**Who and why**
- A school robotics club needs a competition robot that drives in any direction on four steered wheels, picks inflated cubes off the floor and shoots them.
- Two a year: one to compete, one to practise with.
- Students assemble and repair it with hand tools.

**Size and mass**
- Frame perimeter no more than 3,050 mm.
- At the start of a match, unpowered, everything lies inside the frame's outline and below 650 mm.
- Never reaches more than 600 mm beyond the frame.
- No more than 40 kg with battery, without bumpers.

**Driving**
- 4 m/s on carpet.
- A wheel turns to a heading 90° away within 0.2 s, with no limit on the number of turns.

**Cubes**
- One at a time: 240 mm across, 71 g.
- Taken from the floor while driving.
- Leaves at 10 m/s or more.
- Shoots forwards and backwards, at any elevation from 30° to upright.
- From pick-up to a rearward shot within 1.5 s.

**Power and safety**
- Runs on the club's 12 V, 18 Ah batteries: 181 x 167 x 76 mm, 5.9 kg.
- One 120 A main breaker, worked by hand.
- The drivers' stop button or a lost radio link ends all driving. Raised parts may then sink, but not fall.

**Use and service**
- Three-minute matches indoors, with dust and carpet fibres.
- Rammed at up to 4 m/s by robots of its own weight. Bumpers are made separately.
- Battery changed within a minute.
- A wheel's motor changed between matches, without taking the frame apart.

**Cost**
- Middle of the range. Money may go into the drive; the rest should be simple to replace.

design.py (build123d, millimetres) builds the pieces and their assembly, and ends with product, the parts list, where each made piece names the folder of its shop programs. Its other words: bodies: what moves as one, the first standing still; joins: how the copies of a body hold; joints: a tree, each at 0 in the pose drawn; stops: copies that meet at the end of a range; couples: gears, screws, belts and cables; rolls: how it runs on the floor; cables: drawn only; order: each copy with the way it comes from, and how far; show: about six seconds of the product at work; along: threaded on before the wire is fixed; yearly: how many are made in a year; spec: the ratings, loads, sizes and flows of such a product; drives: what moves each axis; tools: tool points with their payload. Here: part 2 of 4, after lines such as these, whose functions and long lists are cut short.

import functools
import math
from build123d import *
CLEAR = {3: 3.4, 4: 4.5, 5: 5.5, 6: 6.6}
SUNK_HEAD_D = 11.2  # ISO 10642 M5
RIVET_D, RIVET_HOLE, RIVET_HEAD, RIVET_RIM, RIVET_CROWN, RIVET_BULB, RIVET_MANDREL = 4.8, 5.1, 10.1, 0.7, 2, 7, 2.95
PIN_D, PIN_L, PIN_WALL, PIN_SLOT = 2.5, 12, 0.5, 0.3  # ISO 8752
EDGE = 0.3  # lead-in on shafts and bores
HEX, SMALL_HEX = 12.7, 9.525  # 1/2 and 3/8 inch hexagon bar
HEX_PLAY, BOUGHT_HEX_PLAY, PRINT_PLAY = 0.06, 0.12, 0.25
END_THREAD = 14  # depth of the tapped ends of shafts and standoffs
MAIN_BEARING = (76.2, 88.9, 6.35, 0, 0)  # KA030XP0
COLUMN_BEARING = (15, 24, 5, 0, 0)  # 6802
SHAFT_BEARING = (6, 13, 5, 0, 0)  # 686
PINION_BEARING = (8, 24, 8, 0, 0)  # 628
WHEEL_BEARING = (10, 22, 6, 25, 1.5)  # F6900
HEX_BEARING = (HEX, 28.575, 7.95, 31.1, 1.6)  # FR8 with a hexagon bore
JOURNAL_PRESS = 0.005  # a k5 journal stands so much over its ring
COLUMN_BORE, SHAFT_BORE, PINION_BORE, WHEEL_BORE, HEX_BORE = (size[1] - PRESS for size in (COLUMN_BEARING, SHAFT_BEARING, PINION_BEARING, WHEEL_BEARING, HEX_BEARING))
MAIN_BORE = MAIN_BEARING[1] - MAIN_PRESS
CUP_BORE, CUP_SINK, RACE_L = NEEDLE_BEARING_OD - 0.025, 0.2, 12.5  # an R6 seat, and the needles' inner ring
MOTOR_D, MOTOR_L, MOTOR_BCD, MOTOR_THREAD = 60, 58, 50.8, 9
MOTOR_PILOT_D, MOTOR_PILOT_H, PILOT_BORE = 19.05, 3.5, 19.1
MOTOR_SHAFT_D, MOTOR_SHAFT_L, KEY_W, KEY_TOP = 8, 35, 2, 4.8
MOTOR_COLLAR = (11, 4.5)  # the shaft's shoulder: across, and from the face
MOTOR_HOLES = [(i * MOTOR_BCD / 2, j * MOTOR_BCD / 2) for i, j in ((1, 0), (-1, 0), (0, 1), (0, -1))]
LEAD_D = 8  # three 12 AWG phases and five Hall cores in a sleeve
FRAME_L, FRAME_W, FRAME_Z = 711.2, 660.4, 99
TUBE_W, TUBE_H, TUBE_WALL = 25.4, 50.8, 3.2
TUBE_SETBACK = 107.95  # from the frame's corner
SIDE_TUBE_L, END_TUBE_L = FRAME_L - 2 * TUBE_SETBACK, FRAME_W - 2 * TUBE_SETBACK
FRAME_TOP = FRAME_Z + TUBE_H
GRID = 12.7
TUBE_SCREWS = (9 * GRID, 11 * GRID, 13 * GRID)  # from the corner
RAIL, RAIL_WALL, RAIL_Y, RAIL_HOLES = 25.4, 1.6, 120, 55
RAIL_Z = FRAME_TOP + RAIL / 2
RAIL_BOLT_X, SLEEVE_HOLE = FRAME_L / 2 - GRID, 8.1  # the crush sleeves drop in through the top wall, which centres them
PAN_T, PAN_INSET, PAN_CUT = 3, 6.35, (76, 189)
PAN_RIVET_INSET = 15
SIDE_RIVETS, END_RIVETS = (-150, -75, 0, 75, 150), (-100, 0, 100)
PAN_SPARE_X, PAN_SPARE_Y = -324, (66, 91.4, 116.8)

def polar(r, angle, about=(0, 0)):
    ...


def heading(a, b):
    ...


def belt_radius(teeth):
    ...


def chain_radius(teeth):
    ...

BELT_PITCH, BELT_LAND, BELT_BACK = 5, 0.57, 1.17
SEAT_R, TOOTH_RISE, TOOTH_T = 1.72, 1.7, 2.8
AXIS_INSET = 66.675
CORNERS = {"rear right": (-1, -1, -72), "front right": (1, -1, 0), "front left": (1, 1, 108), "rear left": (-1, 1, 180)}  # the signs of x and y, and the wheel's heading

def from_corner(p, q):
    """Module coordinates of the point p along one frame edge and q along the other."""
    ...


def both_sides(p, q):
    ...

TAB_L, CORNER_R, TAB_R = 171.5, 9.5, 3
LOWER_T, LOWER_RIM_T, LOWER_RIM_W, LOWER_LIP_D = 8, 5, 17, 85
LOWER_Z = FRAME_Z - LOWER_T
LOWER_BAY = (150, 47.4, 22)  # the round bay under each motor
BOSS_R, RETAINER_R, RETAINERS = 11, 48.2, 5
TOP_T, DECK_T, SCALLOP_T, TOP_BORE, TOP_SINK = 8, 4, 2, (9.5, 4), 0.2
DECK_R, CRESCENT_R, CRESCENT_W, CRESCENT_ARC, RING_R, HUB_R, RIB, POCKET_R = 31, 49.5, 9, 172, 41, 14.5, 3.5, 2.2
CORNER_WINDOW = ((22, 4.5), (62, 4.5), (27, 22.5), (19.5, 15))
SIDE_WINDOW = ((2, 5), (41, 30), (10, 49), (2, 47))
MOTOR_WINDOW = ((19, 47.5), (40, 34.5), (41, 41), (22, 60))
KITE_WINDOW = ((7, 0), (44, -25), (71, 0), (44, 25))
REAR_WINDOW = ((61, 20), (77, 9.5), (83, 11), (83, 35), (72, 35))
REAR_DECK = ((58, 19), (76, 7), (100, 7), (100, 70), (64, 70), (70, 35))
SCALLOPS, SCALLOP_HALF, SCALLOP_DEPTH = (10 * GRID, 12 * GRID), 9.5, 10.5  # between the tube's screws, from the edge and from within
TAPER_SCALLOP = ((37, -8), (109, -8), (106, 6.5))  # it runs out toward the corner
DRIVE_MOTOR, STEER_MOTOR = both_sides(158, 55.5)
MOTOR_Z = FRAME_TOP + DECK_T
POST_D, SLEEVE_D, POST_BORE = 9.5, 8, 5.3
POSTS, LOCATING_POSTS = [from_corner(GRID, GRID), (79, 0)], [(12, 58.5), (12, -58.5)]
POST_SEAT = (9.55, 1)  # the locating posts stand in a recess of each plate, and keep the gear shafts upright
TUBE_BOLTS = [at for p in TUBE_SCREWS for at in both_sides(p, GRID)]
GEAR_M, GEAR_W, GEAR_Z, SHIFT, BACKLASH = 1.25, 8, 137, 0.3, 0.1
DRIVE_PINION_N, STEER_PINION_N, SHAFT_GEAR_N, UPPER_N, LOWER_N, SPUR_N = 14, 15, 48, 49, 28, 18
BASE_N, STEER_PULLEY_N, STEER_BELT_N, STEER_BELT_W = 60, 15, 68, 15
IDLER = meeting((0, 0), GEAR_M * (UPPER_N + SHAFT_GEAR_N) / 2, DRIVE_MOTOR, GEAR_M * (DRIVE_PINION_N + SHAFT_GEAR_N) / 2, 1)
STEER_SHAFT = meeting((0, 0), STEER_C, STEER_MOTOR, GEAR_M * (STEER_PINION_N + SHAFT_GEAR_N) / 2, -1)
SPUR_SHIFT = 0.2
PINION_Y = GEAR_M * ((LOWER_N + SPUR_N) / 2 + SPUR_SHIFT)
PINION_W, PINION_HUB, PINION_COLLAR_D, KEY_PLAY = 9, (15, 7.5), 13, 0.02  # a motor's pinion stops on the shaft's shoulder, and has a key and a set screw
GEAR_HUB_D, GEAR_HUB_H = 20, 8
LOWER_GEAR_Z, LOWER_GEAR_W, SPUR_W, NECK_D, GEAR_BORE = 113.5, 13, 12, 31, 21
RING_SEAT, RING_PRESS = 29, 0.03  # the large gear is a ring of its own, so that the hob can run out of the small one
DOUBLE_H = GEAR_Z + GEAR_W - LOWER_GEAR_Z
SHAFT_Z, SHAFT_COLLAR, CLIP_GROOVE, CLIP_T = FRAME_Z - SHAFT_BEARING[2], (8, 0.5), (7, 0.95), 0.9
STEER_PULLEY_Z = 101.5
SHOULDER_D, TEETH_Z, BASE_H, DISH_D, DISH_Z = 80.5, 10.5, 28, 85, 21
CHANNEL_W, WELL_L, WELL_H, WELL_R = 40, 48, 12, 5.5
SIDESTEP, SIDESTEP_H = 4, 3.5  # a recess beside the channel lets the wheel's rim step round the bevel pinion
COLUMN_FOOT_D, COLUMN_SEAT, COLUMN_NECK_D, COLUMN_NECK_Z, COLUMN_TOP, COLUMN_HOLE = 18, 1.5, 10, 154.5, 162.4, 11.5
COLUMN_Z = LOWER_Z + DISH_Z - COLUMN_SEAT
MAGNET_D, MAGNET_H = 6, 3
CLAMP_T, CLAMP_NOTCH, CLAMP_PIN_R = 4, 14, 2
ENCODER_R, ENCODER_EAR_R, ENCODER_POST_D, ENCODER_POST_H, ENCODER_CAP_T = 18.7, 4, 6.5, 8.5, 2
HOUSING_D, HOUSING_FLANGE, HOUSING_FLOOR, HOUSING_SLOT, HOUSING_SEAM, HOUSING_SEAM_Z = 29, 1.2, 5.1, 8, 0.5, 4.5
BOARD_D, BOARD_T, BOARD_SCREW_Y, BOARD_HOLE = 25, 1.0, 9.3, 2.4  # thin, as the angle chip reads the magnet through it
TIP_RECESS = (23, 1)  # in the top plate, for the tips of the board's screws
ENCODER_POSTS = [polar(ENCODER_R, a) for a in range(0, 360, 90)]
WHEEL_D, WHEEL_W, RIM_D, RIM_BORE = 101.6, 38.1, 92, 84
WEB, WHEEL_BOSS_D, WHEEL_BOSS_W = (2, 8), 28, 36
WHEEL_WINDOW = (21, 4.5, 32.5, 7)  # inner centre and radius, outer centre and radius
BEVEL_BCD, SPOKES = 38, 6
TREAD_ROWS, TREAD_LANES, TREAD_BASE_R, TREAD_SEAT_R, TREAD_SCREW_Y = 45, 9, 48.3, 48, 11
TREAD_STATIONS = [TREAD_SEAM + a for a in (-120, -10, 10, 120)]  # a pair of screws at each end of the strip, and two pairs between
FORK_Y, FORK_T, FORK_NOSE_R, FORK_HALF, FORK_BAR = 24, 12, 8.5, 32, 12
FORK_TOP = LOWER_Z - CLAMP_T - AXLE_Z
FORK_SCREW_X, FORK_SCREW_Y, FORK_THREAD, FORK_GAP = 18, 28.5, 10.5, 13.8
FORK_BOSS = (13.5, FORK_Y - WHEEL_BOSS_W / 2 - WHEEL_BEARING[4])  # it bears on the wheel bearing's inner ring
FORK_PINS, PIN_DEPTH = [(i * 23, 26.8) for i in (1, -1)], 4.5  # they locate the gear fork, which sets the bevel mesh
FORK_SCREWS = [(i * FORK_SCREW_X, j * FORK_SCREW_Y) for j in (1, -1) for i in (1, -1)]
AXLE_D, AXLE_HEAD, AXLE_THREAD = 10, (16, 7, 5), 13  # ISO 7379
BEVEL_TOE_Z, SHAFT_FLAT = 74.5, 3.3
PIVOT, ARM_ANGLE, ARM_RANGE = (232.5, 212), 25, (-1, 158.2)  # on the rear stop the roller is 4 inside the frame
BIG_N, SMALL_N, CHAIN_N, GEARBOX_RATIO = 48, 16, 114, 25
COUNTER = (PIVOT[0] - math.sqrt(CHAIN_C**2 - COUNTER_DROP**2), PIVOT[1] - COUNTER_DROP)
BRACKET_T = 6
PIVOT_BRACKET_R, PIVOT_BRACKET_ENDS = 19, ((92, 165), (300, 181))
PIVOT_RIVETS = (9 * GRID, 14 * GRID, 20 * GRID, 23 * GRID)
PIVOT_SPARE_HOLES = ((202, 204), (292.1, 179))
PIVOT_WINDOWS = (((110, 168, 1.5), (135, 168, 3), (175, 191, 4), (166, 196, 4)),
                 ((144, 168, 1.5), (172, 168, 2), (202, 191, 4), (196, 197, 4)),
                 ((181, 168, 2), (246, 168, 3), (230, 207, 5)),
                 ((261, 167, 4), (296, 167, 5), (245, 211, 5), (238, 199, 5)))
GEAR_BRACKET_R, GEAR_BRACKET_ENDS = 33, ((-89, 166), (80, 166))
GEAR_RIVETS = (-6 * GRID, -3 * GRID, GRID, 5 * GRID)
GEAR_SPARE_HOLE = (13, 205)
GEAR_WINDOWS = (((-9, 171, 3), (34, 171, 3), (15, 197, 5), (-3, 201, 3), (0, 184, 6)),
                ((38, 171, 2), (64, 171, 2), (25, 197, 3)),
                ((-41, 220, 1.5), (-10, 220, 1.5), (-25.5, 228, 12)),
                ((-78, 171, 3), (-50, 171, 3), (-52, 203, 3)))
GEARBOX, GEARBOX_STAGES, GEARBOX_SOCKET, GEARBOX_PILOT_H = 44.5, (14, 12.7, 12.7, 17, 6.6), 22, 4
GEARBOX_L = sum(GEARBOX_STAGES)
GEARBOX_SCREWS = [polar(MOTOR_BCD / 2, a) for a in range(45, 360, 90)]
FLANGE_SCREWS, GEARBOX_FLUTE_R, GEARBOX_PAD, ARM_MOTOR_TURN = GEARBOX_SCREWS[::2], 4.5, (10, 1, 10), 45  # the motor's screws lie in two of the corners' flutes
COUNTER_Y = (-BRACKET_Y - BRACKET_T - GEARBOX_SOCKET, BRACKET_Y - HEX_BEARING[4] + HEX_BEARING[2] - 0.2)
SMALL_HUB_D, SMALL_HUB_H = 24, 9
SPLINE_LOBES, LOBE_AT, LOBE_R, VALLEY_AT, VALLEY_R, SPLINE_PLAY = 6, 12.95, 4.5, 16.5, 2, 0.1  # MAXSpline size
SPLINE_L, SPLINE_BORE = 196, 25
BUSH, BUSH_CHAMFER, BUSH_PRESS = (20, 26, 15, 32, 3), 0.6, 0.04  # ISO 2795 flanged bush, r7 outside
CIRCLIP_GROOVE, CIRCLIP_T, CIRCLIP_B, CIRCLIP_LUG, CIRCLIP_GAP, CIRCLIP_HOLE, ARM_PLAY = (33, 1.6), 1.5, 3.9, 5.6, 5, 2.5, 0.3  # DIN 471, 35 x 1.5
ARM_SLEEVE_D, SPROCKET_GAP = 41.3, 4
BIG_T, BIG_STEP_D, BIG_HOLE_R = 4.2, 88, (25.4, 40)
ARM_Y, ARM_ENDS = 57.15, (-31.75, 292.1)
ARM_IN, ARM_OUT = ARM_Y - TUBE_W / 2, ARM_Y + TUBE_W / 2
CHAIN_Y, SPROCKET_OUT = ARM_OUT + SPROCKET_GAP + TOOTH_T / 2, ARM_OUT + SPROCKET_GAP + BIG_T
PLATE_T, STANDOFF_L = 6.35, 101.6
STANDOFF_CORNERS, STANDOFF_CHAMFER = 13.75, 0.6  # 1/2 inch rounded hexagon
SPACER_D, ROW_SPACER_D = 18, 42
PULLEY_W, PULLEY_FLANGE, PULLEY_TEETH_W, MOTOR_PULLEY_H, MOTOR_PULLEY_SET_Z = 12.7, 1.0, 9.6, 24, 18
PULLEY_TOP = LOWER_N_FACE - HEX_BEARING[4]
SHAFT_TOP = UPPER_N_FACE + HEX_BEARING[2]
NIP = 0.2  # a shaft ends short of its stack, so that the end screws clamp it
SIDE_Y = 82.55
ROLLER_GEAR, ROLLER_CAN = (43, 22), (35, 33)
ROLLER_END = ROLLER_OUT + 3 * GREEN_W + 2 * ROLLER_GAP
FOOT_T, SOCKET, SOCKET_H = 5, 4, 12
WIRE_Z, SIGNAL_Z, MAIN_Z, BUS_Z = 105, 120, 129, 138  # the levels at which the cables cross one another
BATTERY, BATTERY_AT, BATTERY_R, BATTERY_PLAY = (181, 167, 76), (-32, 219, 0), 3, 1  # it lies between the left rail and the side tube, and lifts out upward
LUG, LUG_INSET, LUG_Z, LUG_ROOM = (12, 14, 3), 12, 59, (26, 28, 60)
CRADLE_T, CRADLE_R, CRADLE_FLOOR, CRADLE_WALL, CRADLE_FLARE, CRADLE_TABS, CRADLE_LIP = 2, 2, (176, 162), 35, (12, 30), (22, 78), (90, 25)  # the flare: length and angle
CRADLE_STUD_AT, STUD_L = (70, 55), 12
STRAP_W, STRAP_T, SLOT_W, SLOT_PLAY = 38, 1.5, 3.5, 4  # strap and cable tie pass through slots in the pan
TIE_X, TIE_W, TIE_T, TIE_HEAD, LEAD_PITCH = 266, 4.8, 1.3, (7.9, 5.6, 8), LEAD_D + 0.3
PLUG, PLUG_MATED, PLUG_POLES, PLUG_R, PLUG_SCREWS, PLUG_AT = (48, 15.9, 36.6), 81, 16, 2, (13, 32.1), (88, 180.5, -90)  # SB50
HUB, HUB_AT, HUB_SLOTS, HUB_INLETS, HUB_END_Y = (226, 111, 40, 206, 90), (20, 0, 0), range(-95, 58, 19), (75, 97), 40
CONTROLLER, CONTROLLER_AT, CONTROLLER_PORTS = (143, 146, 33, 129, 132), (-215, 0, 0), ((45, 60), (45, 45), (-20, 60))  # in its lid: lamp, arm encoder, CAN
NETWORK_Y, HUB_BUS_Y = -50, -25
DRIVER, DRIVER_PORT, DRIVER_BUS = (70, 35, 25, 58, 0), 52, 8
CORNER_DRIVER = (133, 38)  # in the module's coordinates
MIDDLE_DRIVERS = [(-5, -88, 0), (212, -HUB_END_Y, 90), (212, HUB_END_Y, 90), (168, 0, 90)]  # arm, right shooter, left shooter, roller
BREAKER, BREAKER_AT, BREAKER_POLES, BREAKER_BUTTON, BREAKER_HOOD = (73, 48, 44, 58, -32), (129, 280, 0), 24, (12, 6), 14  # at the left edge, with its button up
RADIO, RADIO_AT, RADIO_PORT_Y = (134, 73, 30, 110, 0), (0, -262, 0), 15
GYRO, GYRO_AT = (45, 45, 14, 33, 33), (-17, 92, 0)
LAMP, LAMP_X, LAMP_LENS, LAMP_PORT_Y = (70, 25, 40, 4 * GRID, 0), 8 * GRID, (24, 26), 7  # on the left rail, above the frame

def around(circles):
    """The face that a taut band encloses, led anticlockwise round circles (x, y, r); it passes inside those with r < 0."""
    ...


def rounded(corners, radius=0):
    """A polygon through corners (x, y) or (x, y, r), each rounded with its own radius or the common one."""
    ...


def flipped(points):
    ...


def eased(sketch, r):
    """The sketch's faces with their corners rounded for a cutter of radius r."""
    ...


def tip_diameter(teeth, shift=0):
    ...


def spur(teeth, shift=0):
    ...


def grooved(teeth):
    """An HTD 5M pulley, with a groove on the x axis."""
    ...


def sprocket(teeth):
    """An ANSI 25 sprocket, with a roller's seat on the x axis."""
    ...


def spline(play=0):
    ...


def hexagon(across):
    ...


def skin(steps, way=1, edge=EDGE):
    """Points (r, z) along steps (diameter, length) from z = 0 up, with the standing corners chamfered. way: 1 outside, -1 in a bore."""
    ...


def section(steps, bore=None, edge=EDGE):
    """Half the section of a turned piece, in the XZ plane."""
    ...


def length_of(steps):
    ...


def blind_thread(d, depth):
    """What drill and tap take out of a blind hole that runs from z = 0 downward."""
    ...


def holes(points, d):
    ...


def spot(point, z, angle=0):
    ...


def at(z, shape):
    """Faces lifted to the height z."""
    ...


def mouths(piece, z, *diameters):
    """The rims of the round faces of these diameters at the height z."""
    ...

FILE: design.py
def make_gearbox_housing():
    """The output face lies on z = 0, the motor's flange at the top."""
    with BuildPart() as housing:
        z = 0
        for stage in GEARBOX_STAGES[:-1]:
            with BuildSketch(Plane.XY.offset(z)):
                RectangleRounded(GEARBOX, GEARBOX, 2.5)
            extrude(amount=stage - 0.6)
            with BuildSketch(Plane.XY.offset(z + stage - 0.6)):  # the seam between two stages
                RectangleRounded(GEARBOX - 1.5, GEARBOX - 1.5, 2)
            extrude(amount=0.6)
            z += stage
        revolve(Pos(0, 0, z) * section([(MOTOR_D + 3, GEARBOX_STAGES[-1])]), Axis.Z)
        revolve(Pos(0, 0, -GEARBOX_PILOT_H) * section([(HEX_BEARING[1] - 0.04, GEARBOX_PILOT_H + 1)]), Axis.Z)
        revolve(Pos(0, 0, -GEARBOX_PILOT_H) * section([(20.1, GEARBOX_L + GEARBOX_PILOT_H - MOTOR_PILOT_H), (MOTOR_PILOT_D + 0.05, MOTOR_PILOT_H)], edge=0), Axis.Z, mode=Mode.SUBTRACT)
        extrude(at(0, holes(GEARBOX_SCREWS, 5)), 10, mode=Mode.SUBTRACT)
        extrude(at(z, holes(FLANGE_SCREWS, CLEAR[5])), GEARBOX_STAGES[-1], mode=Mode.SUBTRACT)
        with BuildSketch(Plane.XY.offset(GEARBOX_STAGES[0])):
            with Locations(*[(x + math.copysign(GEARBOX_FLUTE_R, x), y + math.copysign(GEARBOX_FLUTE_R, y)) for x, y in GEARBOX_SCREWS]):
                RectangleRounded(4 * GEARBOX_FLUTE_R, 4 * GEARBOX_FLUTE_R, GEARBOX_FLUTE_R)
        extrude(amount=z - GEARBOX_STAGES[0], mode=Mode.SUBTRACT)
        with Locations(*[(i * GRID, j * (GEARBOX + GEARBOX_PAD[1]) / 2, GEARBOX_STAGES[0] / 2) for i in (1, -1) for j in (1, -1)]):  # side mounting holes, each in a pad
            Box(*GEARBOX_PAD)
            Cylinder(2.4, 3.4, rotation=(90, 0, 0), mode=Mode.SUBTRACT)
    return housing.part


def make_gearbox_output():
    with BuildPart() as output:
        revolve(Pos(0, 0, -GEARBOX_PILOT_H) * section([(20, GEARBOX_L - MOTOR_SHAFT_L + GEARBOX_PILOT_H - 2)]), Axis.Z)
        extrude(at(-GEARBOX_PILOT_H, hexagon(HEX + HEX_PLAY)), GEARBOX_SOCKET + GEARBOX_PILOT_H, mode=Mode.SUBTRACT)
    return output.part


def make_gearbox_input():
    with BuildPart() as coupler:
        revolve(Pos(0, 0, GEARBOX_L - MOTOR_SHAFT_L - 1.9) * section([(20, MOTOR_SHAFT_L - MOTOR_COLLAR[1] + 1.8)]), Axis.Z)
        extrude(at(GEARBOX_L - MOTOR_SHAFT_L - 0.5, keyed(MOTOR_SHAFT_D, KEY_PLAY)), MOTOR_SHAFT_L, mode=Mode.SUBTRACT)
    return coupler.part


def make_roller_motor_case():
    with BuildPart() as case:
        revolve(section([(ROLLER_GEAR[0], 7), (ROLLER_GEAR[0] - 2, 0.8), (ROLLER_GEAR[0], 7), (ROLLER_GEAR[0] - 2, 0.8), (ROLLER_GEAR[0], ROLLER_GEAR[1] - 15.6), ROLLER_CAN]), Axis.Z)
        Cylinder(8.05, 30, mode=Mode.SUBTRACT)
        extrude(at(0, holes(ROLLER_FACE[::2], 3)), 6.5, mode=Mode.SUBTRACT)
    return case.part


def make_roller_motor_output():
    with BuildPart() as output:
        revolve(Pos(0, 0, -HEX_BEARING[2]) * section([(16, HEX_BEARING[2] + 14.9)]), Axis.Z)
        extrude(at(-HEX_BEARING[2], hexagon(HEX)), NIP - PULLEY_W)
        extrude(at(NIP - PULLEY_W - HEX_BEARING[2], holes([(0, 0)], 6)), END_THREAD, mode=Mode.SUBTRACT)
    return output.part


def keyed(d, play):
    with BuildSketch() as bore:
        Circle(d / 2)
        Rectangle(KEY_TOP + 0.1 + play, KEY_W + play, align=(Align.MIN, Align.CENTER))
    return bore.sketch


def unit_screws(size):
    """Two screws across a diagonal, or four at the corners of a large case."""
    x, y = size[3] / 2, size[4] / 2
    return [(x, y), (-x, -y)] + [(x, -y), (-x, y)] * (size[0] > 140)


def electronics(size, sockets=(), knob=(0, 0), foot=(CLEAR[3], 7, FOOT_T)):
    """A moulded case that stands on z = 0. sockets: the centres and sizes of its recesses; knob: diameter and height of a button or lens on its lid;
    foot: a fixing's hole, its counterbore."""
    length, width, height = size[:3]
    with BuildPart() as case:
        with BuildSketch():
            RectangleRounded(length, width, 4)
        extrude(amount=height - knob[1])
        chamfer(case.edges().group_by(Axis.Z)[-1], 1)
        if knob[0]:
            revolve(section([(knob[0], height)], edge=0.1 * knob[0]), Axis.Z)
        for centre, sizes in sockets:
            with Locations(centre):
                Box(*sizes, mode=Mode.SUBTRACT)
        extrude(at(0, holes(unit_screws(size), foot[0])), height, mode=Mode.SUBTRACT)
        extrude(at(foot[2], holes(unit_screws(size), foot[1])), height, mode=Mode.SUBTRACT)
    return case.part


def side_socket(size, j, x, width, z=WIRE_Z + 2, height=SOCKET_H, depth=SOCKET):
    return (x, j * size[1] / 2, z - FRAME_Z), (width, 2 * depth, height)


def end_socket(size, i, y, width, z=WIRE_Z + 2, height=SOCKET_H):
    return (i * size[0] / 2, y, z - FRAME_Z), (2 * SOCKET, width, height)


def lid_socket(size, x, y, length, width):
    return (x, y, size[2]), (length, width, 2 * SOCKET)


def make_distribution_hub():
    outlets = [side_socket(HUB, j, x, 10) for x in HUB_SLOTS for j in (1, -1)] + [end_socket(HUB, i, y, 10) for i, y in ((1, HUB_END_Y), (1, 0), (1, -HUB_END_Y), (-1, 0))]
    fuses = [lid_socket(HUB, x, j * 28, 6, 19) for x in HUB_SLOTS for j in (1, -1)] + [lid_socket(HUB, 90, y, 19, 6) for y in (-19, 0, 19)] + [lid_socket(HUB, -90, 0, 19, 6)]
    return electronics(HUB, outlets + fuses + [side_socket(HUB, 1, x, 12, MAIN_Z) for x in HUB_INLETS] + [end_socket(HUB, -1, HUB_BUS_Y, 7, MAIN_Z, 7)])


def make_robot_controller():
    return electronics(CONTROLLER, [end_socket(CONTROLLER, 1, NETWORK_Y, 16, SIGNAL_Z), end_socket(CONTROLLER, 1, 0, 10), *[lid_socket(CONTROLLER, *p, 10, 8) for p in CONTROLLER_PORTS],
                                    lid_socket(CONTROLLER, 0, -60, 100, 9), lid_socket(CONTROLLER, -60, 0, 9, 70)])


def make_motor_controller():
    return electronics(DRIVER, [*[side_socket(DRIVER, j, 0, DRIVER_PORT) for j in (1, -1)], *[lid_socket(DRIVER, i * DRIVER_BUS, 0, 7, 7) for i in (1, -1)]])


def make_main_breaker():
    """Its two terminals lie under an insulating hood."""
    return electronics(BREAKER, [side_socket(BREAKER, -1, i * BREAKER_POLES / 2, 12, MAIN_Z, depth=BREAKER_HOOD) for i in (1, -1)], BREAKER_BUTTON)


def make_radio():
    return electronics(RADIO, [*[end_socket(RADIO, -1, j * RADIO_PORT_Y, 16, SIGNAL_Z) for j in (1, -1)], end_socket(RADIO, 1, RADIO_PORT_Y, 10, SIGNAL_Z)])


def make_gyro():
    return electronics(GYRO, [side_socket(GYRO, -1, 0, 7, WIRE_Z, 7), *[lid_socket(GYRO, i * DRIVER_BUS, 0, 7, 7) for i in (1, -1)]])


def make_signal_lamp():
    return electronics(LAMP, [end_socket(LAMP, -1, LAMP_PORT_Y, 4, WIRE_Z, 7)], LAMP_LENS, (RIVET_HOLE, 15, BRACKET_T))


LUGS = [(i * (BATTERY[0] / 2 - LUG_INSET), (BATTERY[1] - LUG[1]) / 2, LUG_Z) for i in (1, -1)]


def make_battery():
    """It lies on its side; the terminals stand in two recessed corners."""
    with BuildPart() as battery:
        Box(*BATTERY, align=(Align.CENTER, Align.CENTER, Align.MIN))
        fillet(battery.edges(), BATTERY_R)
        with Locations(*[(x, BATTERY[1] / 2, BATTERY[2]) for x, _, _ in LUGS]):
            Box(*LUG_ROOM, mode=Mode.SUBTRACT)
        with Locations(*LUGS):
            Box(*LUG, align=(Align.CENTER, Align.CENTER, Align.MAX))
    return battery.part


def make_battery_plug():
    """One half of the pair. Its leads enter from +x, and their contacts meet those of the other half over the origin."""
    length, thick, width = PLUG
    nose = length - PLUG_MATED / 2
    with BuildPart() as plug:
        with Locations((-nose, 0, 0)):
            Box(length, thick, width, align=(Align.MIN, Align.CENTER, Align.CENTER))
        fillet(plug.edges().filter_by(Axis.X), PLUG_R)
        Box(2 * nose, thick, width, align=(Align.CENTER, Align.MIN, Align.CENTER), mode=Mode.SUBTRACT)
        with Locations(*[Location((0, 0, j * PLUG_POLES / 2), (0, 90, 0)) for j in (1, -1)]):
            Cylinder(4, PLUG_MATED, mode=Mode.SUBTRACT)
        with Locations(*[Location((x, 0, 0), (90, 0, 0)) for x in PLUG_SCREWS]):
            Cylinder(CLEAR[3] / 2, thick, mode=Mode.SUBTRACT)
    return plug.part


def through_the_pan(half, top, r, thick):
    """A band that is drawn tight over something on the pan, down through two slots, and under the pan."""
    corners = [(half, -PAN_T, 0.01), (half - r, top - r, r), (r - half, top - r, r), (-half, -PAN_T, 0.01)]
    return Face(around([(x, z, radius + thick) for x, z, radius in corners]).outer_wire(), [around(corners).outer_wire()])


def make_battery_strap():
    with BuildPart() as strap:
        extrude(Plane.XZ * through_the_pan(BATTERY[0] / 2, CRADLE_T + BATTERY[2], BATTERY_R, STRAP_T), STRAP_W / 2, both=True)
    return strap.part


TIE_HALF = LEAD_PITCH + LEAD_D / 2


def make_lead_tie():
    """It holds the head's three leads to the pan, where their loop ends."""
    with BuildPart() as tie:
        extrude(Plane.YZ * through_the_pan(TIE_HALF, LEAD_PITCH, LEAD_D / 2, TIE_T), TIE_W / 2, both=True)
        with Locations((0, TIE_HALF + 0.1, 0.2)):
            Box(*TIE_HEAD, align=(Align.CENTER, Align.MIN, Align.MIN))
    return tie.part


# ---------------------------------------------------------------- swerve module

RETAINER_SCREWS = [polar(RETAINER_R, 180 + 360 * k / RETAINERS) for k in range(RETAINERS)]
BEVEL_SCREWS = [polar(BEVEL_BCD / 2, 360 * (k + 0.5) / SPOKES) for k in range(SPOKES)]
TREAD_SCREWS = [Rot(0, 0, a) * Location((TREAD_SEAT_R, 0, j * TREAD_SCREW_Y), (0, 90, 0)) for a in TREAD_STATIONS for j in (1, -1)]
MOTOR_SCREWS = [(x + dx, y) for x, y in (DRIVE_MOTOR, STEER_MOTOR) for dx, _ in MOTOR_HOLES[:2]]  # clear of the gears, so that a key reaches them from below
BUMPER_HOLES = [p for k in range(2, 9) for p in both_sides(k * GRID, GRID)]
PLATE_SCREWS = POSTS + TUBE_BOLTS + LOCATING_POSTS
FLAT_L, SEAT_RELIEF, RELIEF_H, COLUMN_RELIEF = 11, 10, 1, 0.2


def tab(side):
    """The circles at the end of the tab that lies on a frame tube."""
    return [(*both_sides(TAB_L - TAB_R, q)[side], TAB_R) for q in (TAB_R, TUBE_W - TAB_R)]


def lower_rim():
    return rounded([from_corner(p, q) + tuple(r) for p, q, *r in ((-10, -10), (200, -10), (200, LOWER_RIM_W), (LOWER_RIM_W, LOWER_RIM_W, 40), (LOWER_RIM_W, 200), (-10, 200))])


def make_lower_plate():
    corner = (*from_corner(CORNER_R, CORNER_R), CORNER_R)
    bays = [(*centre, -LOWER_BAY[2]) for centre in both_sides(*LOWER_BAY[:2])]
    with BuildPart() as plate:
        extrude(around([corner, *tab(0), bays[0], (*IDLER, BOSS_R), (*POSTS[1], 7), (*STEER_SHAFT, BOSS_R), bays[1], *tab(1)[::-1]]), LOWER_T)
        extrude(lower_rim(), LOWER_T - LOWER_RIM_T, mode=Mode.SUBTRACT)
        revolve(section([(MAIN_BORE, MAIN_BEARING[2]), (LOWER_LIP_D, LOWER_T - MAIN_BEARING[2])], edge=0), Axis.Z, mode=Mode.SUBTRACT)
        extrude(at(LOWER_T, holes([IDLER, STEER_SHAFT], SHAFT_BORE)), -SHAFT_BEARING[2], mode=Mode.SUBTRACT)
        extrude(at(0, holes([IDLER, STEER_SHAFT], SEAT_RELIEF)), LOWER_T, mode=Mode.SUBTRACT)
        extrude(at(LOWER_T, holes(LOCATING_POSTS, POST_SEAT[0])), -POST_SEAT[1], mode=Mode.SUBTRACT)
        extrude(at(0, holes(PLATE_SCREWS + RETAINER_SCREWS, 5)), LOWER_T, mode=Mode.SUBTRACT)
        extrude(at(0, holes(BUMPER_HOLES, RIVET_HOLE)), LOWER_T, mode=Mode.SUBTRACT)
        chamfer(mouths(plate, 0, MAIN_BORE) + mouths(plate, LOWER_T, SHAFT_BORE), EDGE)
    return plate.part


def top_decks():
    """The motors stand on a lower deck; the pockets behind the scallops are level with it."""
    pockets = [[from_corner(p + i * SCALLOP_HALF, q) for i, q in ((-0.85, TUBE_W - SCALLOP_DEPTH), (0.85, TUBE_W - SCALLOP_DEPTH), (1, TUBE_W + 2), (-1, TUBE_W + 2))] for p in SCALLOPS]
    return [*holes([DRIVE_MOTOR, STEER_MOTOR], 2 * DECK_R), rounded(REAR_DECK, 2.5), rounded(flipped(REAR_DECK), 2.5), *[rounded(s, 4) for s in pockets + [flipped(s) for s in pockets]]]


def top_scallops():
    scallops = [[(*from_corner(p + i * SCALLOP_HALF, q), 5) for i, q in ((-1.2, -8), (1.2, -8), (0.85, SCALLOP_DEPTH), (-0.85, SCALLOP_DEPTH))] for p in SCALLOPS]
    scallops.append([(*from_corner(*p), 3) for p in TAPER_SCALLOP])
    return [rounded(s) for s in scallops + [flipped(s) for s in scallops]]


def make_top_plate():
    corner = (*from_corner(CORNER_R, CORNER_R), CORNER_R)
    notches = [(*centre, -TAB_R) for centre in both_sides(TAB_L + TAB_R, TUBE_W)]
    with BuildSketch() as sectors:
        Circle(RING_R)
        Rectangle(RING_R + RIB / 2, 2 * RING_R, align=(Align.MIN, Align.CENTER), mode=Mode.SUBTRACT)
        Rectangle(RIB, 2 * RING_R, mode=Mode.SUBTRACT)
        Rectangle(2 * RING_R, RIB, mode=Mode.SUBTRACT)
        add([rounded(SIDE_WINDOW), rounded(flipped(SIDE_WINDOW)), rounded(KITE_WINDOW)])
        Circle(HUB_R, mode=Mode.SUBTRACT)
        add(holes(ENCODER_POSTS, 2 * ENCODER_EAR_R + 1), mode=Mode.SUBTRACT)
    crescent = CenterArc((0, 0), CRESCENT_R, 180 - CRESCENT_ARC / 2, CRESCENT_ARC)
    corner_window = [from_corner(*p) for p in CORNER_WINDOW]
    with BuildPart() as plate:
        extrude(around([corner, tab(0)[0], notches[0], (*DRIVE_MOTOR, DECK_R - 0.5), (*STEER_MOTOR, DECK_R - 0.5), notches[1], tab(1)[0]]), TOP_T)
        with BuildSketch(Plane.XY.offset(DECK_T)):
            add(top_decks())
        extrude(amount=TOP_T, mode=Mode.SUBTRACT)
        extrude(at(SCALLOP_T, top_scallops()), TOP_T, mode=Mode.SUBTRACT)
        with BuildSketch():
            SlotArc(crescent, CRESCENT_W)
            add(eased(sectors.sketch, POCKET_R))
            add([rounded(w, POCKET_R) for window in (corner_window, MOTOR_WINDOW, REAR_WINDOW) for w in (window, flipped(window))])
        extrude(amount=TOP_T, dir=(0, 0, 1), mode=Mode.SUBTRACT)
        revolve(section([(COLUMN_BORE, COLUMN_BEARING[2] + TOP_SINK), (GEAR_BORE, COLUMN_RELIEF), (COLUMN_HOLE, TOP_T)], edge=0), Axis.Z, mode=Mode.SUBTRACT)
        extrude(at(0, holes([IDLER, STEER_SHAFT], SHAFT_BORE)), SHAFT_BEARING[2] + TOP_SINK, mode=Mode.SUBTRACT)
        extrude(at(0, holes([IDLER, STEER_SHAFT], SEAT_RELIEF)), SHAFT_BEARING[2] + RELIEF_H, mode=Mode.SUBTRACT)
        extrude(at(0, holes([DRIVE_MOTOR, STEER_MOTOR], PILOT_BORE)), TOP_T, mode=Mode.SUBTRACT)
        extrude(at(0, holes(LOCATING_POSTS, POST_SEAT[0])), POST_SEAT[1], mode=Mode.SUBTRACT)
        extrude(at(0, holes(PLATE_SCREWS + MOTOR_SCREWS, CLEAR[5])), TOP_T, mode=Mode.SUBTRACT)
        extrude(at(TOP_T, holes(PLATE_SCREWS, TOP_BORE[0])), -TOP_BORE[1], mode=Mode.SUBTRACT)
        extrude(at(0, holes(ENCODER_POSTS, 3)), TOP_T, mode=Mode.SUBTRACT)
        extrude(at(TOP_T, holes([(0, 0)], TIP_RECESS[0])), -TIP_RECESS[1], mode=Mode.SUBTRACT)
        chamfer(mouths(plate, 0, COLUMN_BORE, SHAFT_BORE) + mouths(plate, DECK_T, PILOT_BORE), EDGE)
    return plate.part


BASE_STEPS = [(MAIN_BEARING[0], MAIN_BEARING[2]), (SHOULDER_D, TEETH_Z - MAIN_BEARING[2]), (2 * (belt_radius(BASE_N) - BELT_LAND), BASE_H - TEETH_Z)]


def make_base_pulley():
    with BuildPart() as pulley:
        revolve(section(BASE_STEPS[:2] + [(SHOULDER_D + 1, 1)]), Axis.Z)
        extrude(at(TEETH_Z, grooved(BASE_N)), BASE_H - TEETH_Z)
        extrude(at(DISH_Z, holes([(0, 0)], DISH_D)), BASE_H, mode=Mode.SUBTRACT)
        extrude(at(DISH_Z - COLUMN_SEAT, holes([(0, 0)], COLUMN_FOOT_D)), COLUMN_SEAT, mode=Mode.SUBTRACT)
        with BuildSketch():  # the wheel's top stands in a channel and a well
            Rectangle(SHOULDER_D, CHANNEL_W)
        extrude(amount=MAIN_BEARING[2], mode=Mode.SUBTRACT)
        with BuildSketch():
            RectangleRounded(WELL_L, CHANNEL_W, WELL_R)
        extrude(amount=WELL_H, mode=Mode.SUBTRACT)
        with BuildSketch(Pos(0, -SIDESTEP)):
            RectangleRounded(WELL_L, CHANNEL_W, WELL_R)
        extrude(amount=SIDESTEP_H, mode=Mode.SUBTRACT)
        extrude(at(0, holes([(0, PINION_Y)], CUP_BORE) + holes([*FORK_SCREWS, (0, 0)], CLEAR[5])), DISH_Z, mode=Mode.SUBTRACT)
        extrude(at(DISH_Z, holes([(0, PINION_Y)], PINION_BORE)), -PINION_BEARING[2], mode=Mode.SUBTRACT)
        extrude(at(0, holes(FORK_PINS, PIN_D)), PIN_DEPTH, mode=Mode.SUBTRACT)
        with Locations((0, 0, WELL_H)):
            Cone(SUNK_HEAD_D / 2, 0, SUNK_HEAD_D / 2, align=(Align.CENTER, Align.CENTER, Align.MIN), mode=Mode.SUBTRACT)
        chamfer(mouths(pulley, DISH_Z, COLUMN_FOOT_D, PINION_BORE) + mouths(pulley, 0, CUP_BORE), EDGE)
    return pulley.part


def make_bearing_clamp():
    with BuildPart() as clamp:
        with BuildSketch() as flat:
            Circle(SHOULDER_D / 2)
            with Locations((0, CHANNEL_W / 2)):
                Rectangle(SHOULDER_D, SHOULDER_D, align=(Align.CENTER, Align.MAX), mode=Mode.SUBTRACT)
            add(around([(0, 0, CLAMP_NOTCH / 2), (0, PINION_Y, CLAMP_NOTCH / 2)]), mode=Mode.SUBTRACT)
            fillet(flat.vertices().group_by(Axis.Y)[0], 1.5)
            add([around([(*screw, CLEAR[5] / 2), (*pin, CLAMP_PIN_R)]) for screw, pin in zip(FORK_SCREWS, FORK_PINS)], mode=Mode.SUBTRACT)
        extrude(amount=CLAMP_T)
    return clamp.part


def fork(window, axle_hole, pins=()):
    """The axle lies on the z axis; +y is up, and the face toward the wheel lies on z = 0."""
    with BuildPart() as piece:
        extrude(around([(0, 0, FORK_NOSE_R), (FORK_HALF - 2, FORK_TOP - 2, 2), (2 - FORK_HALF, FORK_TOP - 2, 2)]), FORK_T)
        extrude(rounded(window, 3.2), FORK_T, mode=Mode.SUBTRACT)
        extrude(at(0, holes([(0, 0)], FORK_BOSS[0])), -FORK_BOSS[1])
        extrude(at(0, holes([(0, 0)], AXLE_D)), -FORK_BOSS[1], mode=Mode.SUBTRACT)
        extrude(at(0, holes([(0, 0)], axle_hole)), FORK_T, mode=Mode.SUBTRACT)
        chamfer(mouths(piece, FORK_T, axle_hole) + mouths(piece, -FORK_BOSS[1], AXLE_D), EDGE)
        for x, y in pins:
            with Locations(Location((x, FORK_TOP, y - FORK_Y), (90, 0, 0))):
                Cylinder(PIN_D / 2, 2 * PIN_DEPTH, mode=Mode.SUBTRACT)
        with Locations(*[Location((i * FORK_SCREW_X, FORK_TOP, FORK_SCREW_Y - FORK_Y), (-90, 0, 0)) for i in (1, -1)]):
            add(blind_thread(5, FORK_THREAD), mode=Mode.SUBTRACT)
    return piece.part


def make_plain_fork():
    return fork([(0, 6.5), (FORK_GAP + 2, FORK_TOP - 5), (-FORK_GAP - 2, FORK_TOP - 5)], AXLE_D)


def make_gear_fork():
    return fork([(0, 9), (FORK_GAP, FORK_TOP - FORK_BAR, 8), (FORK_GAP, FORK_TOP + 8), (-FORK_GAP, FORK_TOP + 8), (-FORK_GAP, FORK_TOP - FORK_BAR, 8)], 8, FORK_PINS)


def make_wheel_hub():
    """The axle lies on the z axis, the bevel gear on +z."""
    inner, small, outer, large = WHEEL_WINDOW
    window = around([(inner, 0, small), (outer, -5, large), (outer, 5, large)])
    with BuildPart() as hub:
        revolve(Pos(0, 0, -WHEEL_W / 2) * section([(RIM_D, WHEEL_W)], [(RIM_BORE, WHEEL_W)], 0), Axis.Z)
        extrude(at(WEB[0], holes([(0, 0)], RIM_BORE + 1)), WEB[1] - WEB[0])
        Cylinder(WHEEL_BOSS_D / 2, WHEEL_BOSS_W)
        Cylinder(WHEEL_BORE / 2, WHEEL_W, mode=Mode.SUBTRACT)
        extrude(at(WEB[0], [Rot(0, 0, 360 * k / SPOKES) * window for k in range(SPOKES)] + holes(BEVEL_SCREWS, CLEAR[4])), WEB[1] - WEB[0], mode=Mode.SUBTRACT)
        with Locations(*TREAD_SCREWS):
            Cylinder(2, 16, mode=Mode.SUBTRACT)
        chamfer([rim for j in (1, -1) for rim in mouths(hub, j * WHEEL_BOSS_W / 2, WHEEL_BORE, WHEEL_BOSS_D)], EDGE)
    return hub.part


COLUMN_SLIP, COLUMN_SLIP_Z = 0.02, 147  # the top plate's bearing slides off the upper end
COLUMN_STEPS = [(COLUMN_FOOT_D - 0.03, LOWER_GEAR_Z - COLUMN_Z), (COLUMN_BEARING[0] + JOURNAL_PRESS, COLUMN_SLIP_Z - LOWER_GEAR_Z),
                (COLUMN_BEARING[0] - COLUMN_SLIP, COLUMN_NECK_Z - COLUMN_SLIP_Z), (COLUMN_NECK_D, COLUMN_TOP - COLUMN_NECK_Z)]
MAGNET_SEAT = MAGNET_D + 0.1


def make_centre_column():
    with BuildPart() as column:
        revolve(section(COLUMN_STEPS), Axis.Z)
        extrude(at(length_of(COLUMN_STEPS), holes([(0, 0)], MAGNET_SEAT)), -MAGNET_H, mode=Mode.SUBTRACT)
        add(Rot(180, 0, 0) * blind_thread(5, END_THREAD), mode=Mode.SUBTRACT)
    return column.part


DOUBLE_STEPS = [(tip_diameter(LOWER_N), LOWER_GEAR_W), (NECK_D, DOUBLE_H - LOWER_GEAR_W - GEAR_W), (RING_SEAT + RING_PRESS, GEAR_W)]
RING_SHRINK = 0.02  # the ring, pressed on, closes the upper seat by so much
DOUBLE_BORE = [(COLUMN_BORE, COLUMN_BEARING[2]), (GEAR_BORE, DOUBLE_H - 2 * COLUMN_BEARING[2]), (COLUMN_BORE + RING_SHRINK, COLUMN_BEARING[2])]


def make_double_gear():
    with BuildPart() as gear:
        extrude(spur(LOWER_N), LOWER_GEAR_W)
        revolve(section([(NECK_D, DOUBLE_H - GEAR_W), DOUBLE_STEPS[-1]]), Axis.Z)
        revolve(Plane.XZ * rounded([(0, 0), *skin(DOUBLE_BORE, -1), (0, DOUBLE_H)]), Axis.Z, mode=Mode.SUBTRACT)
    return gear.part


def make_double_gear_ring():
    with BuildPart() as ring:
        extrude(spur(UPPER_N, SHIFT), GEAR_W)
        revolve(Plane.XZ * rounded([(0, 0), *skin([(RING_SEAT, GEAR_W)], -1), (0, GEAR_W)]), Axis.Z, mode=Mode.SUBTRACT)
    return ring.part


# The pinion shaft runs in a needle bearing below and a ball bearing above, which the fork screws' washers keep in. At the motor's peak each bears 1.1 kN
PINION_SEAT_Z = LOWER_Z + DISH_Z
RACE_Z = PINION_SEAT_Z - PINION_BEARING[2] - RACE_L
PINION_SHAFT_Z = BEVEL_TOE_Z + NIP
PINION_SHAFT_STEPS = [(PINION_BEARING[0], PINION_SEAT_Z - PINION_SHAFT_Z), (11, LOWER_GEAR_Z + 0.5 - PINION_SEAT_Z), (tip_diameter(SPUR_N, SPUR_SHIFT), SPUR_W)]


def make_pinion_shaft():
    with BuildPart() as shaft:
        revolve(section(PINION_SHAFT_STEPS[:2] + [(12, 1)]), Axis.Z)
        extrude(at(length_of(PINION_SHAFT_STEPS[:2]), spur(SPUR_N, SPUR_SHIFT)), SPUR_W)
        with Locations((SHAFT_FLAT, 0, 0)):
            Box(2, 8, FLAT_L, align=(Align.MIN, Align.CENTER, Align.MIN), mode=Mode.SUBTRACT)
        add(Rot(180, 0, 0) * blind_thread(4, 10), mode=Mode.SUBTRACT)
    return shaft.part


PINION_Z = GEAR_Z + (GEAR_W - PINION_W) / 2 - PINION_HUB[1]
PINION_L = MOTOR_Z - MOTOR_COLLAR[1] - PINION_Z


def pinion_steps(teeth):
    return [PINION_HUB, (tip_diameter(teeth, SHIFT), PINION_W), (PINION_COLLAR_D, PINION_L - PINION_HUB[1] - PINION_W)]


def set_screw_hole(z, hub_d):
    """M4, from +y to the axis."""
    return Solid.make_cylinder(2, hub_d, Plane((0, 0, z), z_dir=(0, 1, 0)))


def pinion(teeth):
    with BuildPart() as gear:
        revolve(section([(PINION_HUB[0], PINION_HUB[1] + 1), (PINION_COLLAR_D, PINION_L - PINION_HUB[1] - 1)]), Axis.Z)
        extrude(at(PINION_HUB[1], spur(teeth, SHIFT)), PINION_W)
        extrude(keyed(MOTOR_SHAFT_D + KEY_PLAY, KEY_PLAY), PINION_L, dir=(0, 0, 1), mode=Mode.SUBTRACT)
        add(set_screw_hole(PINION_HUB[1] / 2, PINION_HUB[0]), mode=Mode.SUBTRACT)
    return gear.part


def make_drive_pinion():
    return pinion(DRIVE_PINION_N)


def make_steering_pinion():
    return pinion(STEER_PINION_N)


SHAFT_GEAR_STEPS = [(GEAR_HUB_D, GEAR_HUB_H), (tip_diameter(SHAFT_GEAR_N, -SHIFT), GEAR_W)]


def make_shaft_gear():
    with BuildPart() as gear:
        revolve(section([SHAFT_GEAR_STEPS[0], (GEAR_HUB_D + 1, 1)]), Axis.Z)
        extrude(at(GEAR_HUB_H, spur(SHAFT_GEAR_N, -SHIFT)), GEAR_W)
        extrude(hexagon(SMALL_HEX + HEX_PLAY), GEAR_HUB_H + GEAR_W, mode=Mode.SUBTRACT)
        with BuildSketch(Plane.XZ):
            add(holes([(0, GEAR_HUB_H / 2)], 4))
        extrude(amount=-GEAR_HUB_D, mode=Mode.SUBTRACT)
    return gear.part

GEAR_SHAFT_FOOT, GEAR_SHAFT_TOP = ([(SHAFT_BEARING[0] + fit, SHAFT_BEARING[2]), SHAFT_COLLAR] for fit in (JOURNAL_PRESS, 0))  # the top plate lifts off the upper journal
GEAR_SHAFT_L = TUBE_H + 2 * SHAFT_BEARING[2]
CLIP_Z = STEER_PULLEY_Z - SHAFT_Z - CLIP_GROOVE[1]


def make_gear_shaft():
    with BuildPart() as shaft:
        extrude(hexagon(SMALL_HEX), GEAR_SHAFT_L)
        revolve(section([*GEAR_SHAFT_FOOT, (2 * SMALL_HEX, GEAR_SHAFT_L - 2 * length_of(GEAR_SHAFT_FOOT)), *GEAR_SHAFT_TOP[::-1]]), Axis.Z, mode=Mode.INTERSECT)
        revolve(Pos(0, 0, CLIP_Z) * section([(2 * SMALL_HEX, CLIP_GROOVE[1])], [CLIP_GROOVE], 0), Axis.Z, mode=Mode.SUBTRACT)
    return shaft.part


def pulley(teeth, teeth_w, height, bore, hub_d=SPACER_D):
    """A flanged HTD 5M pulley; the upper flange slopes, so that a printed one needs no support."""
    outside, top = belt_radius(teeth) - BELT_LAND, PULLEY_FLANGE + teeth_w
    with BuildPart() as piece:
        extrude(at(0, holes([(0, 0)], 2 * outside + 3)), PULLEY_FLANGE)
        extrude(at(PULLEY_FLANGE, grooved(teeth)), teeth_w)
        revolve(Plane.XZ * rounded([(0, top), (outside + 0.1, top), (outside + 1.2, top + 1.1), (outside + 1.2, top + 1.6), (hub_d / 2, top + 1.6), (hub_d / 2, height), (0, height)]), Axis.Z)
        extrude(bore, height, dir=(0, 0, 1), mode=Mode.SUBTRACT)
    return piece.part


def make_steering_pulley():
    return pulley(STEER_PULLEY_N, STEER_BELT_W + 1, GEAR_Z - GEAR_HUB_H - STEER_PULLEY_Z, hexagon(SMALL_HEX + BOUGHT_HEX_PLAY))


# Plain turned sleeves: outside, bore, length
SLEEVES = {
    "Post": (POST_D, POST_BORE, TUBE_H),
    "Locating post": (POST_D, POST_BORE, TUBE_H + 2 * POST_SEAT[1]),
    "Crush sleeve": (SLEEVE_D, POST_BORE, TUBE_H - TUBE_WALL),
    "Encoder post": (ENCODER_POST_D, 3.2, ENCODER_POST_H),
    "Gear spacer": (COLUMN_FOOT_D, 15.5, DOUBLE_H - 2 * COLUMN_BEARING[2]),
    "Column spacer": (COLUMN_FOOT_D, 15.5, FRAME_TOP - GEAR_Z - GEAR_W),
    "Wheel spacer": (13, 10.1, WHEEL_BOSS_W - 2 * (WHEEL_BEARING[2] - WHEEL_BEARING[4])),
    "Side spacer": (12.7, POST_BORE, SIDE_Y - ARM_OUT),
}


def make_sleeve(name):
    outside, bore, length = SLEEVES[name]
    with BuildPart() as sleeve:
        revolve(section([(outside, length)], edge=0.2), Axis.Z)
        extrude(at(0, holes([(0, 0)], bore)), length, mode=Mode.SUBTRACT)
    return sleeve.part


def encoder_outline():
    return around([(*p, ENCODER_EAR_R) for p in ENCODER_POSTS])


def make_encoder_housing():
    height = HOUSING_FLANGE + ENCODER_POST_H - 0.3
    with BuildPart() as housing:
        extrude(encoder_outline(), HOUSING_FLANGE)
        revolve(section([(HOUSING_D, height)], [(COLUMN_HOLE, HOUSING_FLOOR), (BOARD_D + 0.8, height - HOUSING_FLOOR)], 0), Axis.Z)
        extrude(at(0, holes([(0, 0)], COLUMN_HOLE) + holes(ENCODER_POSTS, CLEAR[3]) + holes([polar(BOARD_SCREW_Y, a) for a in (135, -45)], 1.8)), HOUSING_FLOOR, mode=Mode.SUBTRACT)
        revolve(Plane.XZ * rounded([(HOUSING_D / 2 + k * HOUSING_SEAM, HOUSING_SEAM_Z + j * HOUSING_SEAM) for k, j in ((-1, 0), (1, -2), (1, 2))]), Axis.Z, mode=Mode.SUBTRACT)
        with Locations(Location((0, 0, HOUSING_FLOOR + BOARD_T), (0, 0, 45))):  # the plug's way in
            Box(HOUSING_D, HOUSING_SLOT, height, align=(Align.MIN, Align.CENTER, Align.MIN), mode=Mode.SUBTRACT)
    return housing.part


def make_encoder_board():
    with BuildPart() as board:
        with BuildSketch():
            Circle(BOARD_D / 2)
            add(holes([(0, BOARD_SCREW_Y), (0, -BOARD_SCREW_Y)], BOARD_HOLE), mode=Mode.SUBTRACT)
        extrude(amount=BOARD_T)
    return board.part


def make_encoder_cap():
    with BuildSketch() as windows:
        Circle(HOUSING_D / 2 - 1)
        Rectangle(2.5, HOUSING_D, mode=Mode.SUBTRACT)
        fillet(windows.vertices(), 1.5)
    with BuildPart() as cap:
        extrude(encoder_outline(), ENCODER_CAP_T)
        extrude(at(0, [windows.sketch, *holes(ENCODER_POSTS, CLEAR[3])]), ENCODER_CAP_T, dir=(0, 0, 1), mode=Mode.SUBTRACT)
    return cap.part


# ---------------------------------------------------------------- frame


def box_section(width, height, wall):
    """Across a tube that runs along x."""
    with BuildSketch(Plane.YZ) as tube:
        Rectangle(width, height)
        Rectangle(width - 2 * wall, height - 2 * wall, mode=Mode.SUBTRACT)
    return tube.sketch


def tube_bolts(length):
    return [(i * (length / 2 + TUBE_SETBACK - p), 0) for i in (1, -1) for p in TUBE_SCREWS]


def tube_sleeves(length, rail_bolts=()):
    """A crush sleeve stands on the bolt nearest each open end, and under each rail."""
    return tube_bolts(length)[::3] + [(x, 0) for x in rail_bolts]


def frame_tube(length, rivets, rail_bolts=(), buffers=()):
    """+y is the inside of the frame."""
    with BuildPart() as tube:
        extrude(box_section(TUBE_W, TUBE_H, TUBE_WALL), length / 2, both=True)
        extrude(at(0, holes(tube_bolts(length) + [(x, 0) for x in rail_bolts], CLEAR[5])), TUBE_H, both=True, mode=Mode.SUBTRACT)
        extrude(at(0, holes([(x, PAN_RIVET_INSET - TUBE_W / 2) for x in rivets], RIVET_HOLE)), -TUBE_H, mode=Mode.SUBTRACT)
        extrude(at(0, holes(tube_sleeves(length, rail_bolts), SLEEVE_HOLE) + holes([(x, 0) for x in buffers], 6)), TUBE_H, mode=Mode.SUBTRACT)
    return tube.part


def make_side_tube():
    return frame_tube(SIDE_TUBE_L, SIDE_RIVETS)


RAIL_SEATS, BUFFER_SEATS = (RAIL_Y, -RAIL_Y), (ARM_Y, -ARM_Y)


def make_end_tube():
    return frame_tube(END_TUBE_L, END_RIVETS, RAIL_SEATS)


def make_front_tube():
    return frame_tube(END_TUBE_L, END_RIVETS, RAIL_SEATS, BUFFER_SEATS)


RAIL_ROW = [((k - RAIL_HOLES // 2) * GRID, 0) for k in range(RAIL_HOLES)]


def make_rail():
    with BuildPart() as rail:
        extrude(box_section(RAIL, RAIL, RAIL_WALL), FRAME_L / 2, both=True)
        for plane in (Plane.XY, Plane.XZ):
            with BuildSketch(plane.offset(-RAIL)):
                add(holes(RAIL_ROW, RIVET_HOLE))
            extrude(amount=2 * RAIL, mode=Mode.SUBTRACT)
    return rail.part


PAN_RIVETS = [(x, j * (FRAME_W / 2 - PAN_RIVET_INSET)) for j in (1, -1) for x in SIDE_RIVETS] + [(i * (FRAME_L / 2 - PAN_RIVET_INSET), y) for i in (1, -1) for y in END_RIVETS]
RAIL_BOLTS = [(i * RAIL_BOLT_X, j * RAIL_Y) for j in (-1, 1) for i in (-1, 1)]


def corner_place(i, j):
    return spot((i * (FRAME_L / 2 - AXIS_INSET), j * (FRAME_W / 2 - AXIS_INSET)), 0, heading((i, j), (0, 0)))


def on_pan(x, y, angle):
    return spot((x, y), FRAME_Z, angle)


def in_plan(place, *point):
    return tuple((place * Pos(*point)).position)[:2]


DRIVERS = [corner_place(i, j) * on_pan(CORNER_DRIVER[0], side * CORNER_DRIVER[1], 90) for i, j, _ in CORNERS.values() for side in (-1, 1)] + [on_pan(*p) for p in MIDDLE_DRIVERS]
UNITS = [(size, on_pan(*p)) for size, p in ((HUB, HUB_AT), (CONTROLLER, CONTROLLER_AT), (BREAKER, BREAKER_AT), (RADIO, RADIO_AT), (GYRO, GYRO_AT))] + [(DRIVER, p) for p in DRIVERS]
UNIT_SCREWS = [in_plan(place, *p) for size, place in UNITS for p in unit_screws(size)]
PLUG_PLACE = on_pan(*PLUG_AT) * Pos(0, 0, PLUG[1] / 2) * Rot(90, 0, 0)
PLUG_HOLES = [in_plan(PLUG_PLACE, x, 0) for x in PLUG_SCREWS]
LAMP_PLACE = Pos(LAMP_X, RAIL_Y, FRAME_TOP + RAIL)
CRADLE_IN = (BATTERY[0] / 2 + BATTERY_PLAY, BATTERY[1] / 2 + BATTERY_PLAY)
CRADLE_HOLES = [(i * CRADLE_STUD_AT[0], j * CRADLE_STUD_AT[1]) for i in (1, -1) for j in (1, -1)]
CRADLE_STUDS = [in_plan(on_pan(*BATTERY_AT), *p) for p in CRADLE_HOLES]


def make_belly_pan():
    near, far = PAN_CUT
    quarter = [(FRAME_L / 2 - p, FRAME_W / 2 - q) for p, q in ((PAN_INSET, far), (near, far), (far, near), (far, PAN_INSET))]
    half = quarter + [(-x, y) for x, y in quarter[::-1]]
    with BuildPart() as pan:
        with BuildSketch():
            add(rounded(half + flipped(half)[::-1], 2))
            add(holes(PAN_RIVETS + [(PAN_SPARE_X, j * y) for j in (1, -1) for y in PAN_SPARE_Y], RIVET_HOLE), mode=Mode.SUBTRACT)
            add(holes(RAIL_BOLTS + CRADLE_STUDS, CLEAR[5]) + holes(UNIT_SCREWS + PLUG_HOLES, 3), mode=Mode.SUBTRACT)
            with Locations(*[in_plan(on_pan(*BATTERY_AT), i * (BATTERY[0] + SLOT_W) / 2, 0) for i in (1, -1)]):
                SlotOverall(STRAP_W + SLOT_PLAY, SLOT_W, rotation=90, mode=Mode.SUBTRACT)
            with Locations(*[(TIE_X, j * (TIE_HALF + SLOT_W / 2)) for j in (1, -1)]):
                SlotOverall(TIE_W + SLOT_PLAY, SLOT_W, mode=Mode.SUBTRACT)
        extrude(amount=PAN_T)
    return pan.part


def make_battery_cradle():
    """A tray on the pan: two flared tabs at each end, between which the strap passes, and a lip toward the rail. The side tube is its fourth wall."""
    (x, y), t, r, (flare, angle), (near, far) = CRADLE_IN, CRADLE_T, CRADLE_R, CRADLE_FLARE, CRADLE_TABS
    knee = (x, CRADLE_WALL)
    tip = polar(flare, 90 - angle, knee)
    tab = [(0, 0), (x + t, 0, r + t), (x + t, CRADLE_WALL - t * math.tan(math.radians(angle / 2)), r), polar(t, -angle, tip), tip, (*knee, r + t), (x, t, r), (0, t)]
    lip = [(0, t), (-y, t, r), (-y, CRADLE_LIP[1]), (-y - t, CRADLE_LIP[1]), (-y - t, 0, r + t), (0, 0)]
    with BuildPart() as cradle:
        Box(*CRADLE_FLOOR, t, align=(Align.CENTER, Align.CENTER, Align.MIN))
        for turn in (0, 180):
            for j in (1, -1):
                extrude(Rot(0, 0, turn) * Pos(0, j * (near + far) / 2, 0) * (Plane.XZ * rounded(tab)), (far - near) / 2, both=True)
        extrude(Plane.YZ * rounded(lip), CRADLE_LIP[0] / 2, both=True)
        extrude(at(0, holes(CRADLE_HOLES, 5)), t, mode=Mode.SUBTRACT)
    return cradle.part


# ---------------------------------------------------------------- arm drive


def bracket(axis, radius, ends, windows, hole_sets):
    """A plate that stands on the frame, beside a rail. It is laid out in the frame's x and z, and its origin is the axis that it carries."""
    (x0, z0), (x1, z1) = ends
    with BuildPart() as plate:
        with BuildSketch():
            with Locations((-axis[0], -axis[1])):
                add(around([(x0 + 3, FRAME_TOP + 3, 3), (x1 - 3, FRAME_TOP + 3, 3), (x1 - 5, z1 - 3, 5), (*axis, radius), (x0 + 5, z0 - 3, 5)]))
                add([rounded(w) for w in windows] + [h for points, d in hole_sets for h in holes(points, d)], mode=Mode.SUBTRACT)
        extrude(amount=BRACKET_T)
    return plate.part


def make_pivot_bracket():
    return bracket(PIVOT, PIVOT_BRACKET_R, PIVOT_BRACKET_ENDS, PIVOT_WINDOWS, [([PIVOT], 6.1), ([*[(x, RAIL_Z) for x in PIVOT_RIVETS], *PIVOT_SPARE_HOLES], RIVET_HOLE)])


def make_gearbox_bracket():
    return bracket(COUNTER, GEAR_BRACKET_R, GEAR_BRACKET_ENDS, GEAR_WINDOWS,
                   [([COUNTER], HEX_BORE), ([(COUNTER[0] + x, COUNTER[1] + z) for x, z in GEARBOX_SCREWS], CLEAR[5]), ([*[(x, RAIL_Z) for x in GEAR_RIVETS], GEAR_SPARE_HOLE], RIVET_HOLE)])


# Lengths of hexagon bar: length, and the thread in both ends
BARS = {
    "Countershaft": (COUNTER_Y[1] - COUNTER_Y[0], 6),
    "Standoff": (STANDOFF_L, 5),
    "Cross bar": (2 * SIDE_Y, 6),
    "Front shooter shaft": (SHAFT_TOP - PULLEY_TOP + PULLEY_W - NIP, 6),
    "Rear shooter shaft": (SHAFT_TOP - PULLEY_TOP + 2 * PULLEY_W - NIP, 6),
    "Roller shaft": (2 * ROLLER_END - NIP, 6),
}
BAR_CHAMFER = 1.2


def make_bar(name):
    length, thread = BARS[name]
    corners, edge = (STANDOFF_CORNERS, STANDOFF_CHAMFER) if name == "Standoff" else (2 * HEX / math.sqrt(3) + 0.2, BAR_CHAMFER)
    with BuildPart() as bar:
        extrude(hexagon(HEX), length)
        revolve(section([(corners, length)], edge=edge), Axis.Z, mode=Mode.INTERSECT)
        with Locations(Location((0, 0, length)), Rot(180, 0, 0)):
            add(blind_thread(thread, END_THREAD + 2), mode=Mode.SUBTRACT)
    return bar.part


SMALL_STEPS = [(2 * (chain_radius(SMALL_N) + TOOTH_RISE), TOOTH_T), (SMALL_HUB_D, SMALL_HUB_H)]
SMALL_SET_Z = TOOTH_T + SMALL_HUB_H / 2 + 0.5


def make_small_sprocket():
    with BuildPart() as piece:
        extrude(sprocket(SMALL_N), TOOTH_T)
        revolve(section([(SMALL_HUB_D + 1, TOOTH_T), SMALL_STEPS[1]]), Axis.Z)
        extrude(hexagon(HEX + HEX_PLAY), length_of(SMALL_STEPS), mode=Mode.SUBTRACT)
        with BuildSketch(Plane.XZ):
            add(holes([(0, SMALL_SET_Z)], 4))
        extrude(amount=-SMALL_HUB_D, mode=Mode.SUBTRACT)
    return piece.part


BIG_HOLES = [polar(r, a) for r in BIG_HOLE_R for a in range(0, 360, 60)]


def make_large_sprocket():
    with BuildPart() as piece:
        extrude(sprocket(BIG_N), TOOTH_T)
        extrude(at(0, holes([(0, 0)], BIG_STEP_D)), BIG_T)
        extrude(at(0, [spline(SPLINE_PLAY), *holes(BIG_HOLES, RIVET_HOLE)]), BIG_T, mode=Mode.SUBTRACT)
    return piece.part


def make_sprocket_spacer():
    with BuildPart() as spacer:
        with BuildSketch():
            add(around([(BIG_HOLE_R[0], 0, 6), (0, 0, 22), (-BIG_HOLE_R[0], 0, 6), (0, 0, 22)]))
            add([spline(2 * SPLINE_PLAY), *holes(BIG_HOLES[:6:3], CLEAR[5])], mode=Mode.SUBTRACT)
        extrude(amount=SPROCKET_GAP)
    return spacer.part


BUSH_SEAT = (BUSH[1], BUSH[2] - BUSH[4] + 1)
GROOVE_Z = SPLINE_L / 2 - SPROCKET_OUT - ARM_PLAY - CIRCLIP_GROOVE[1]
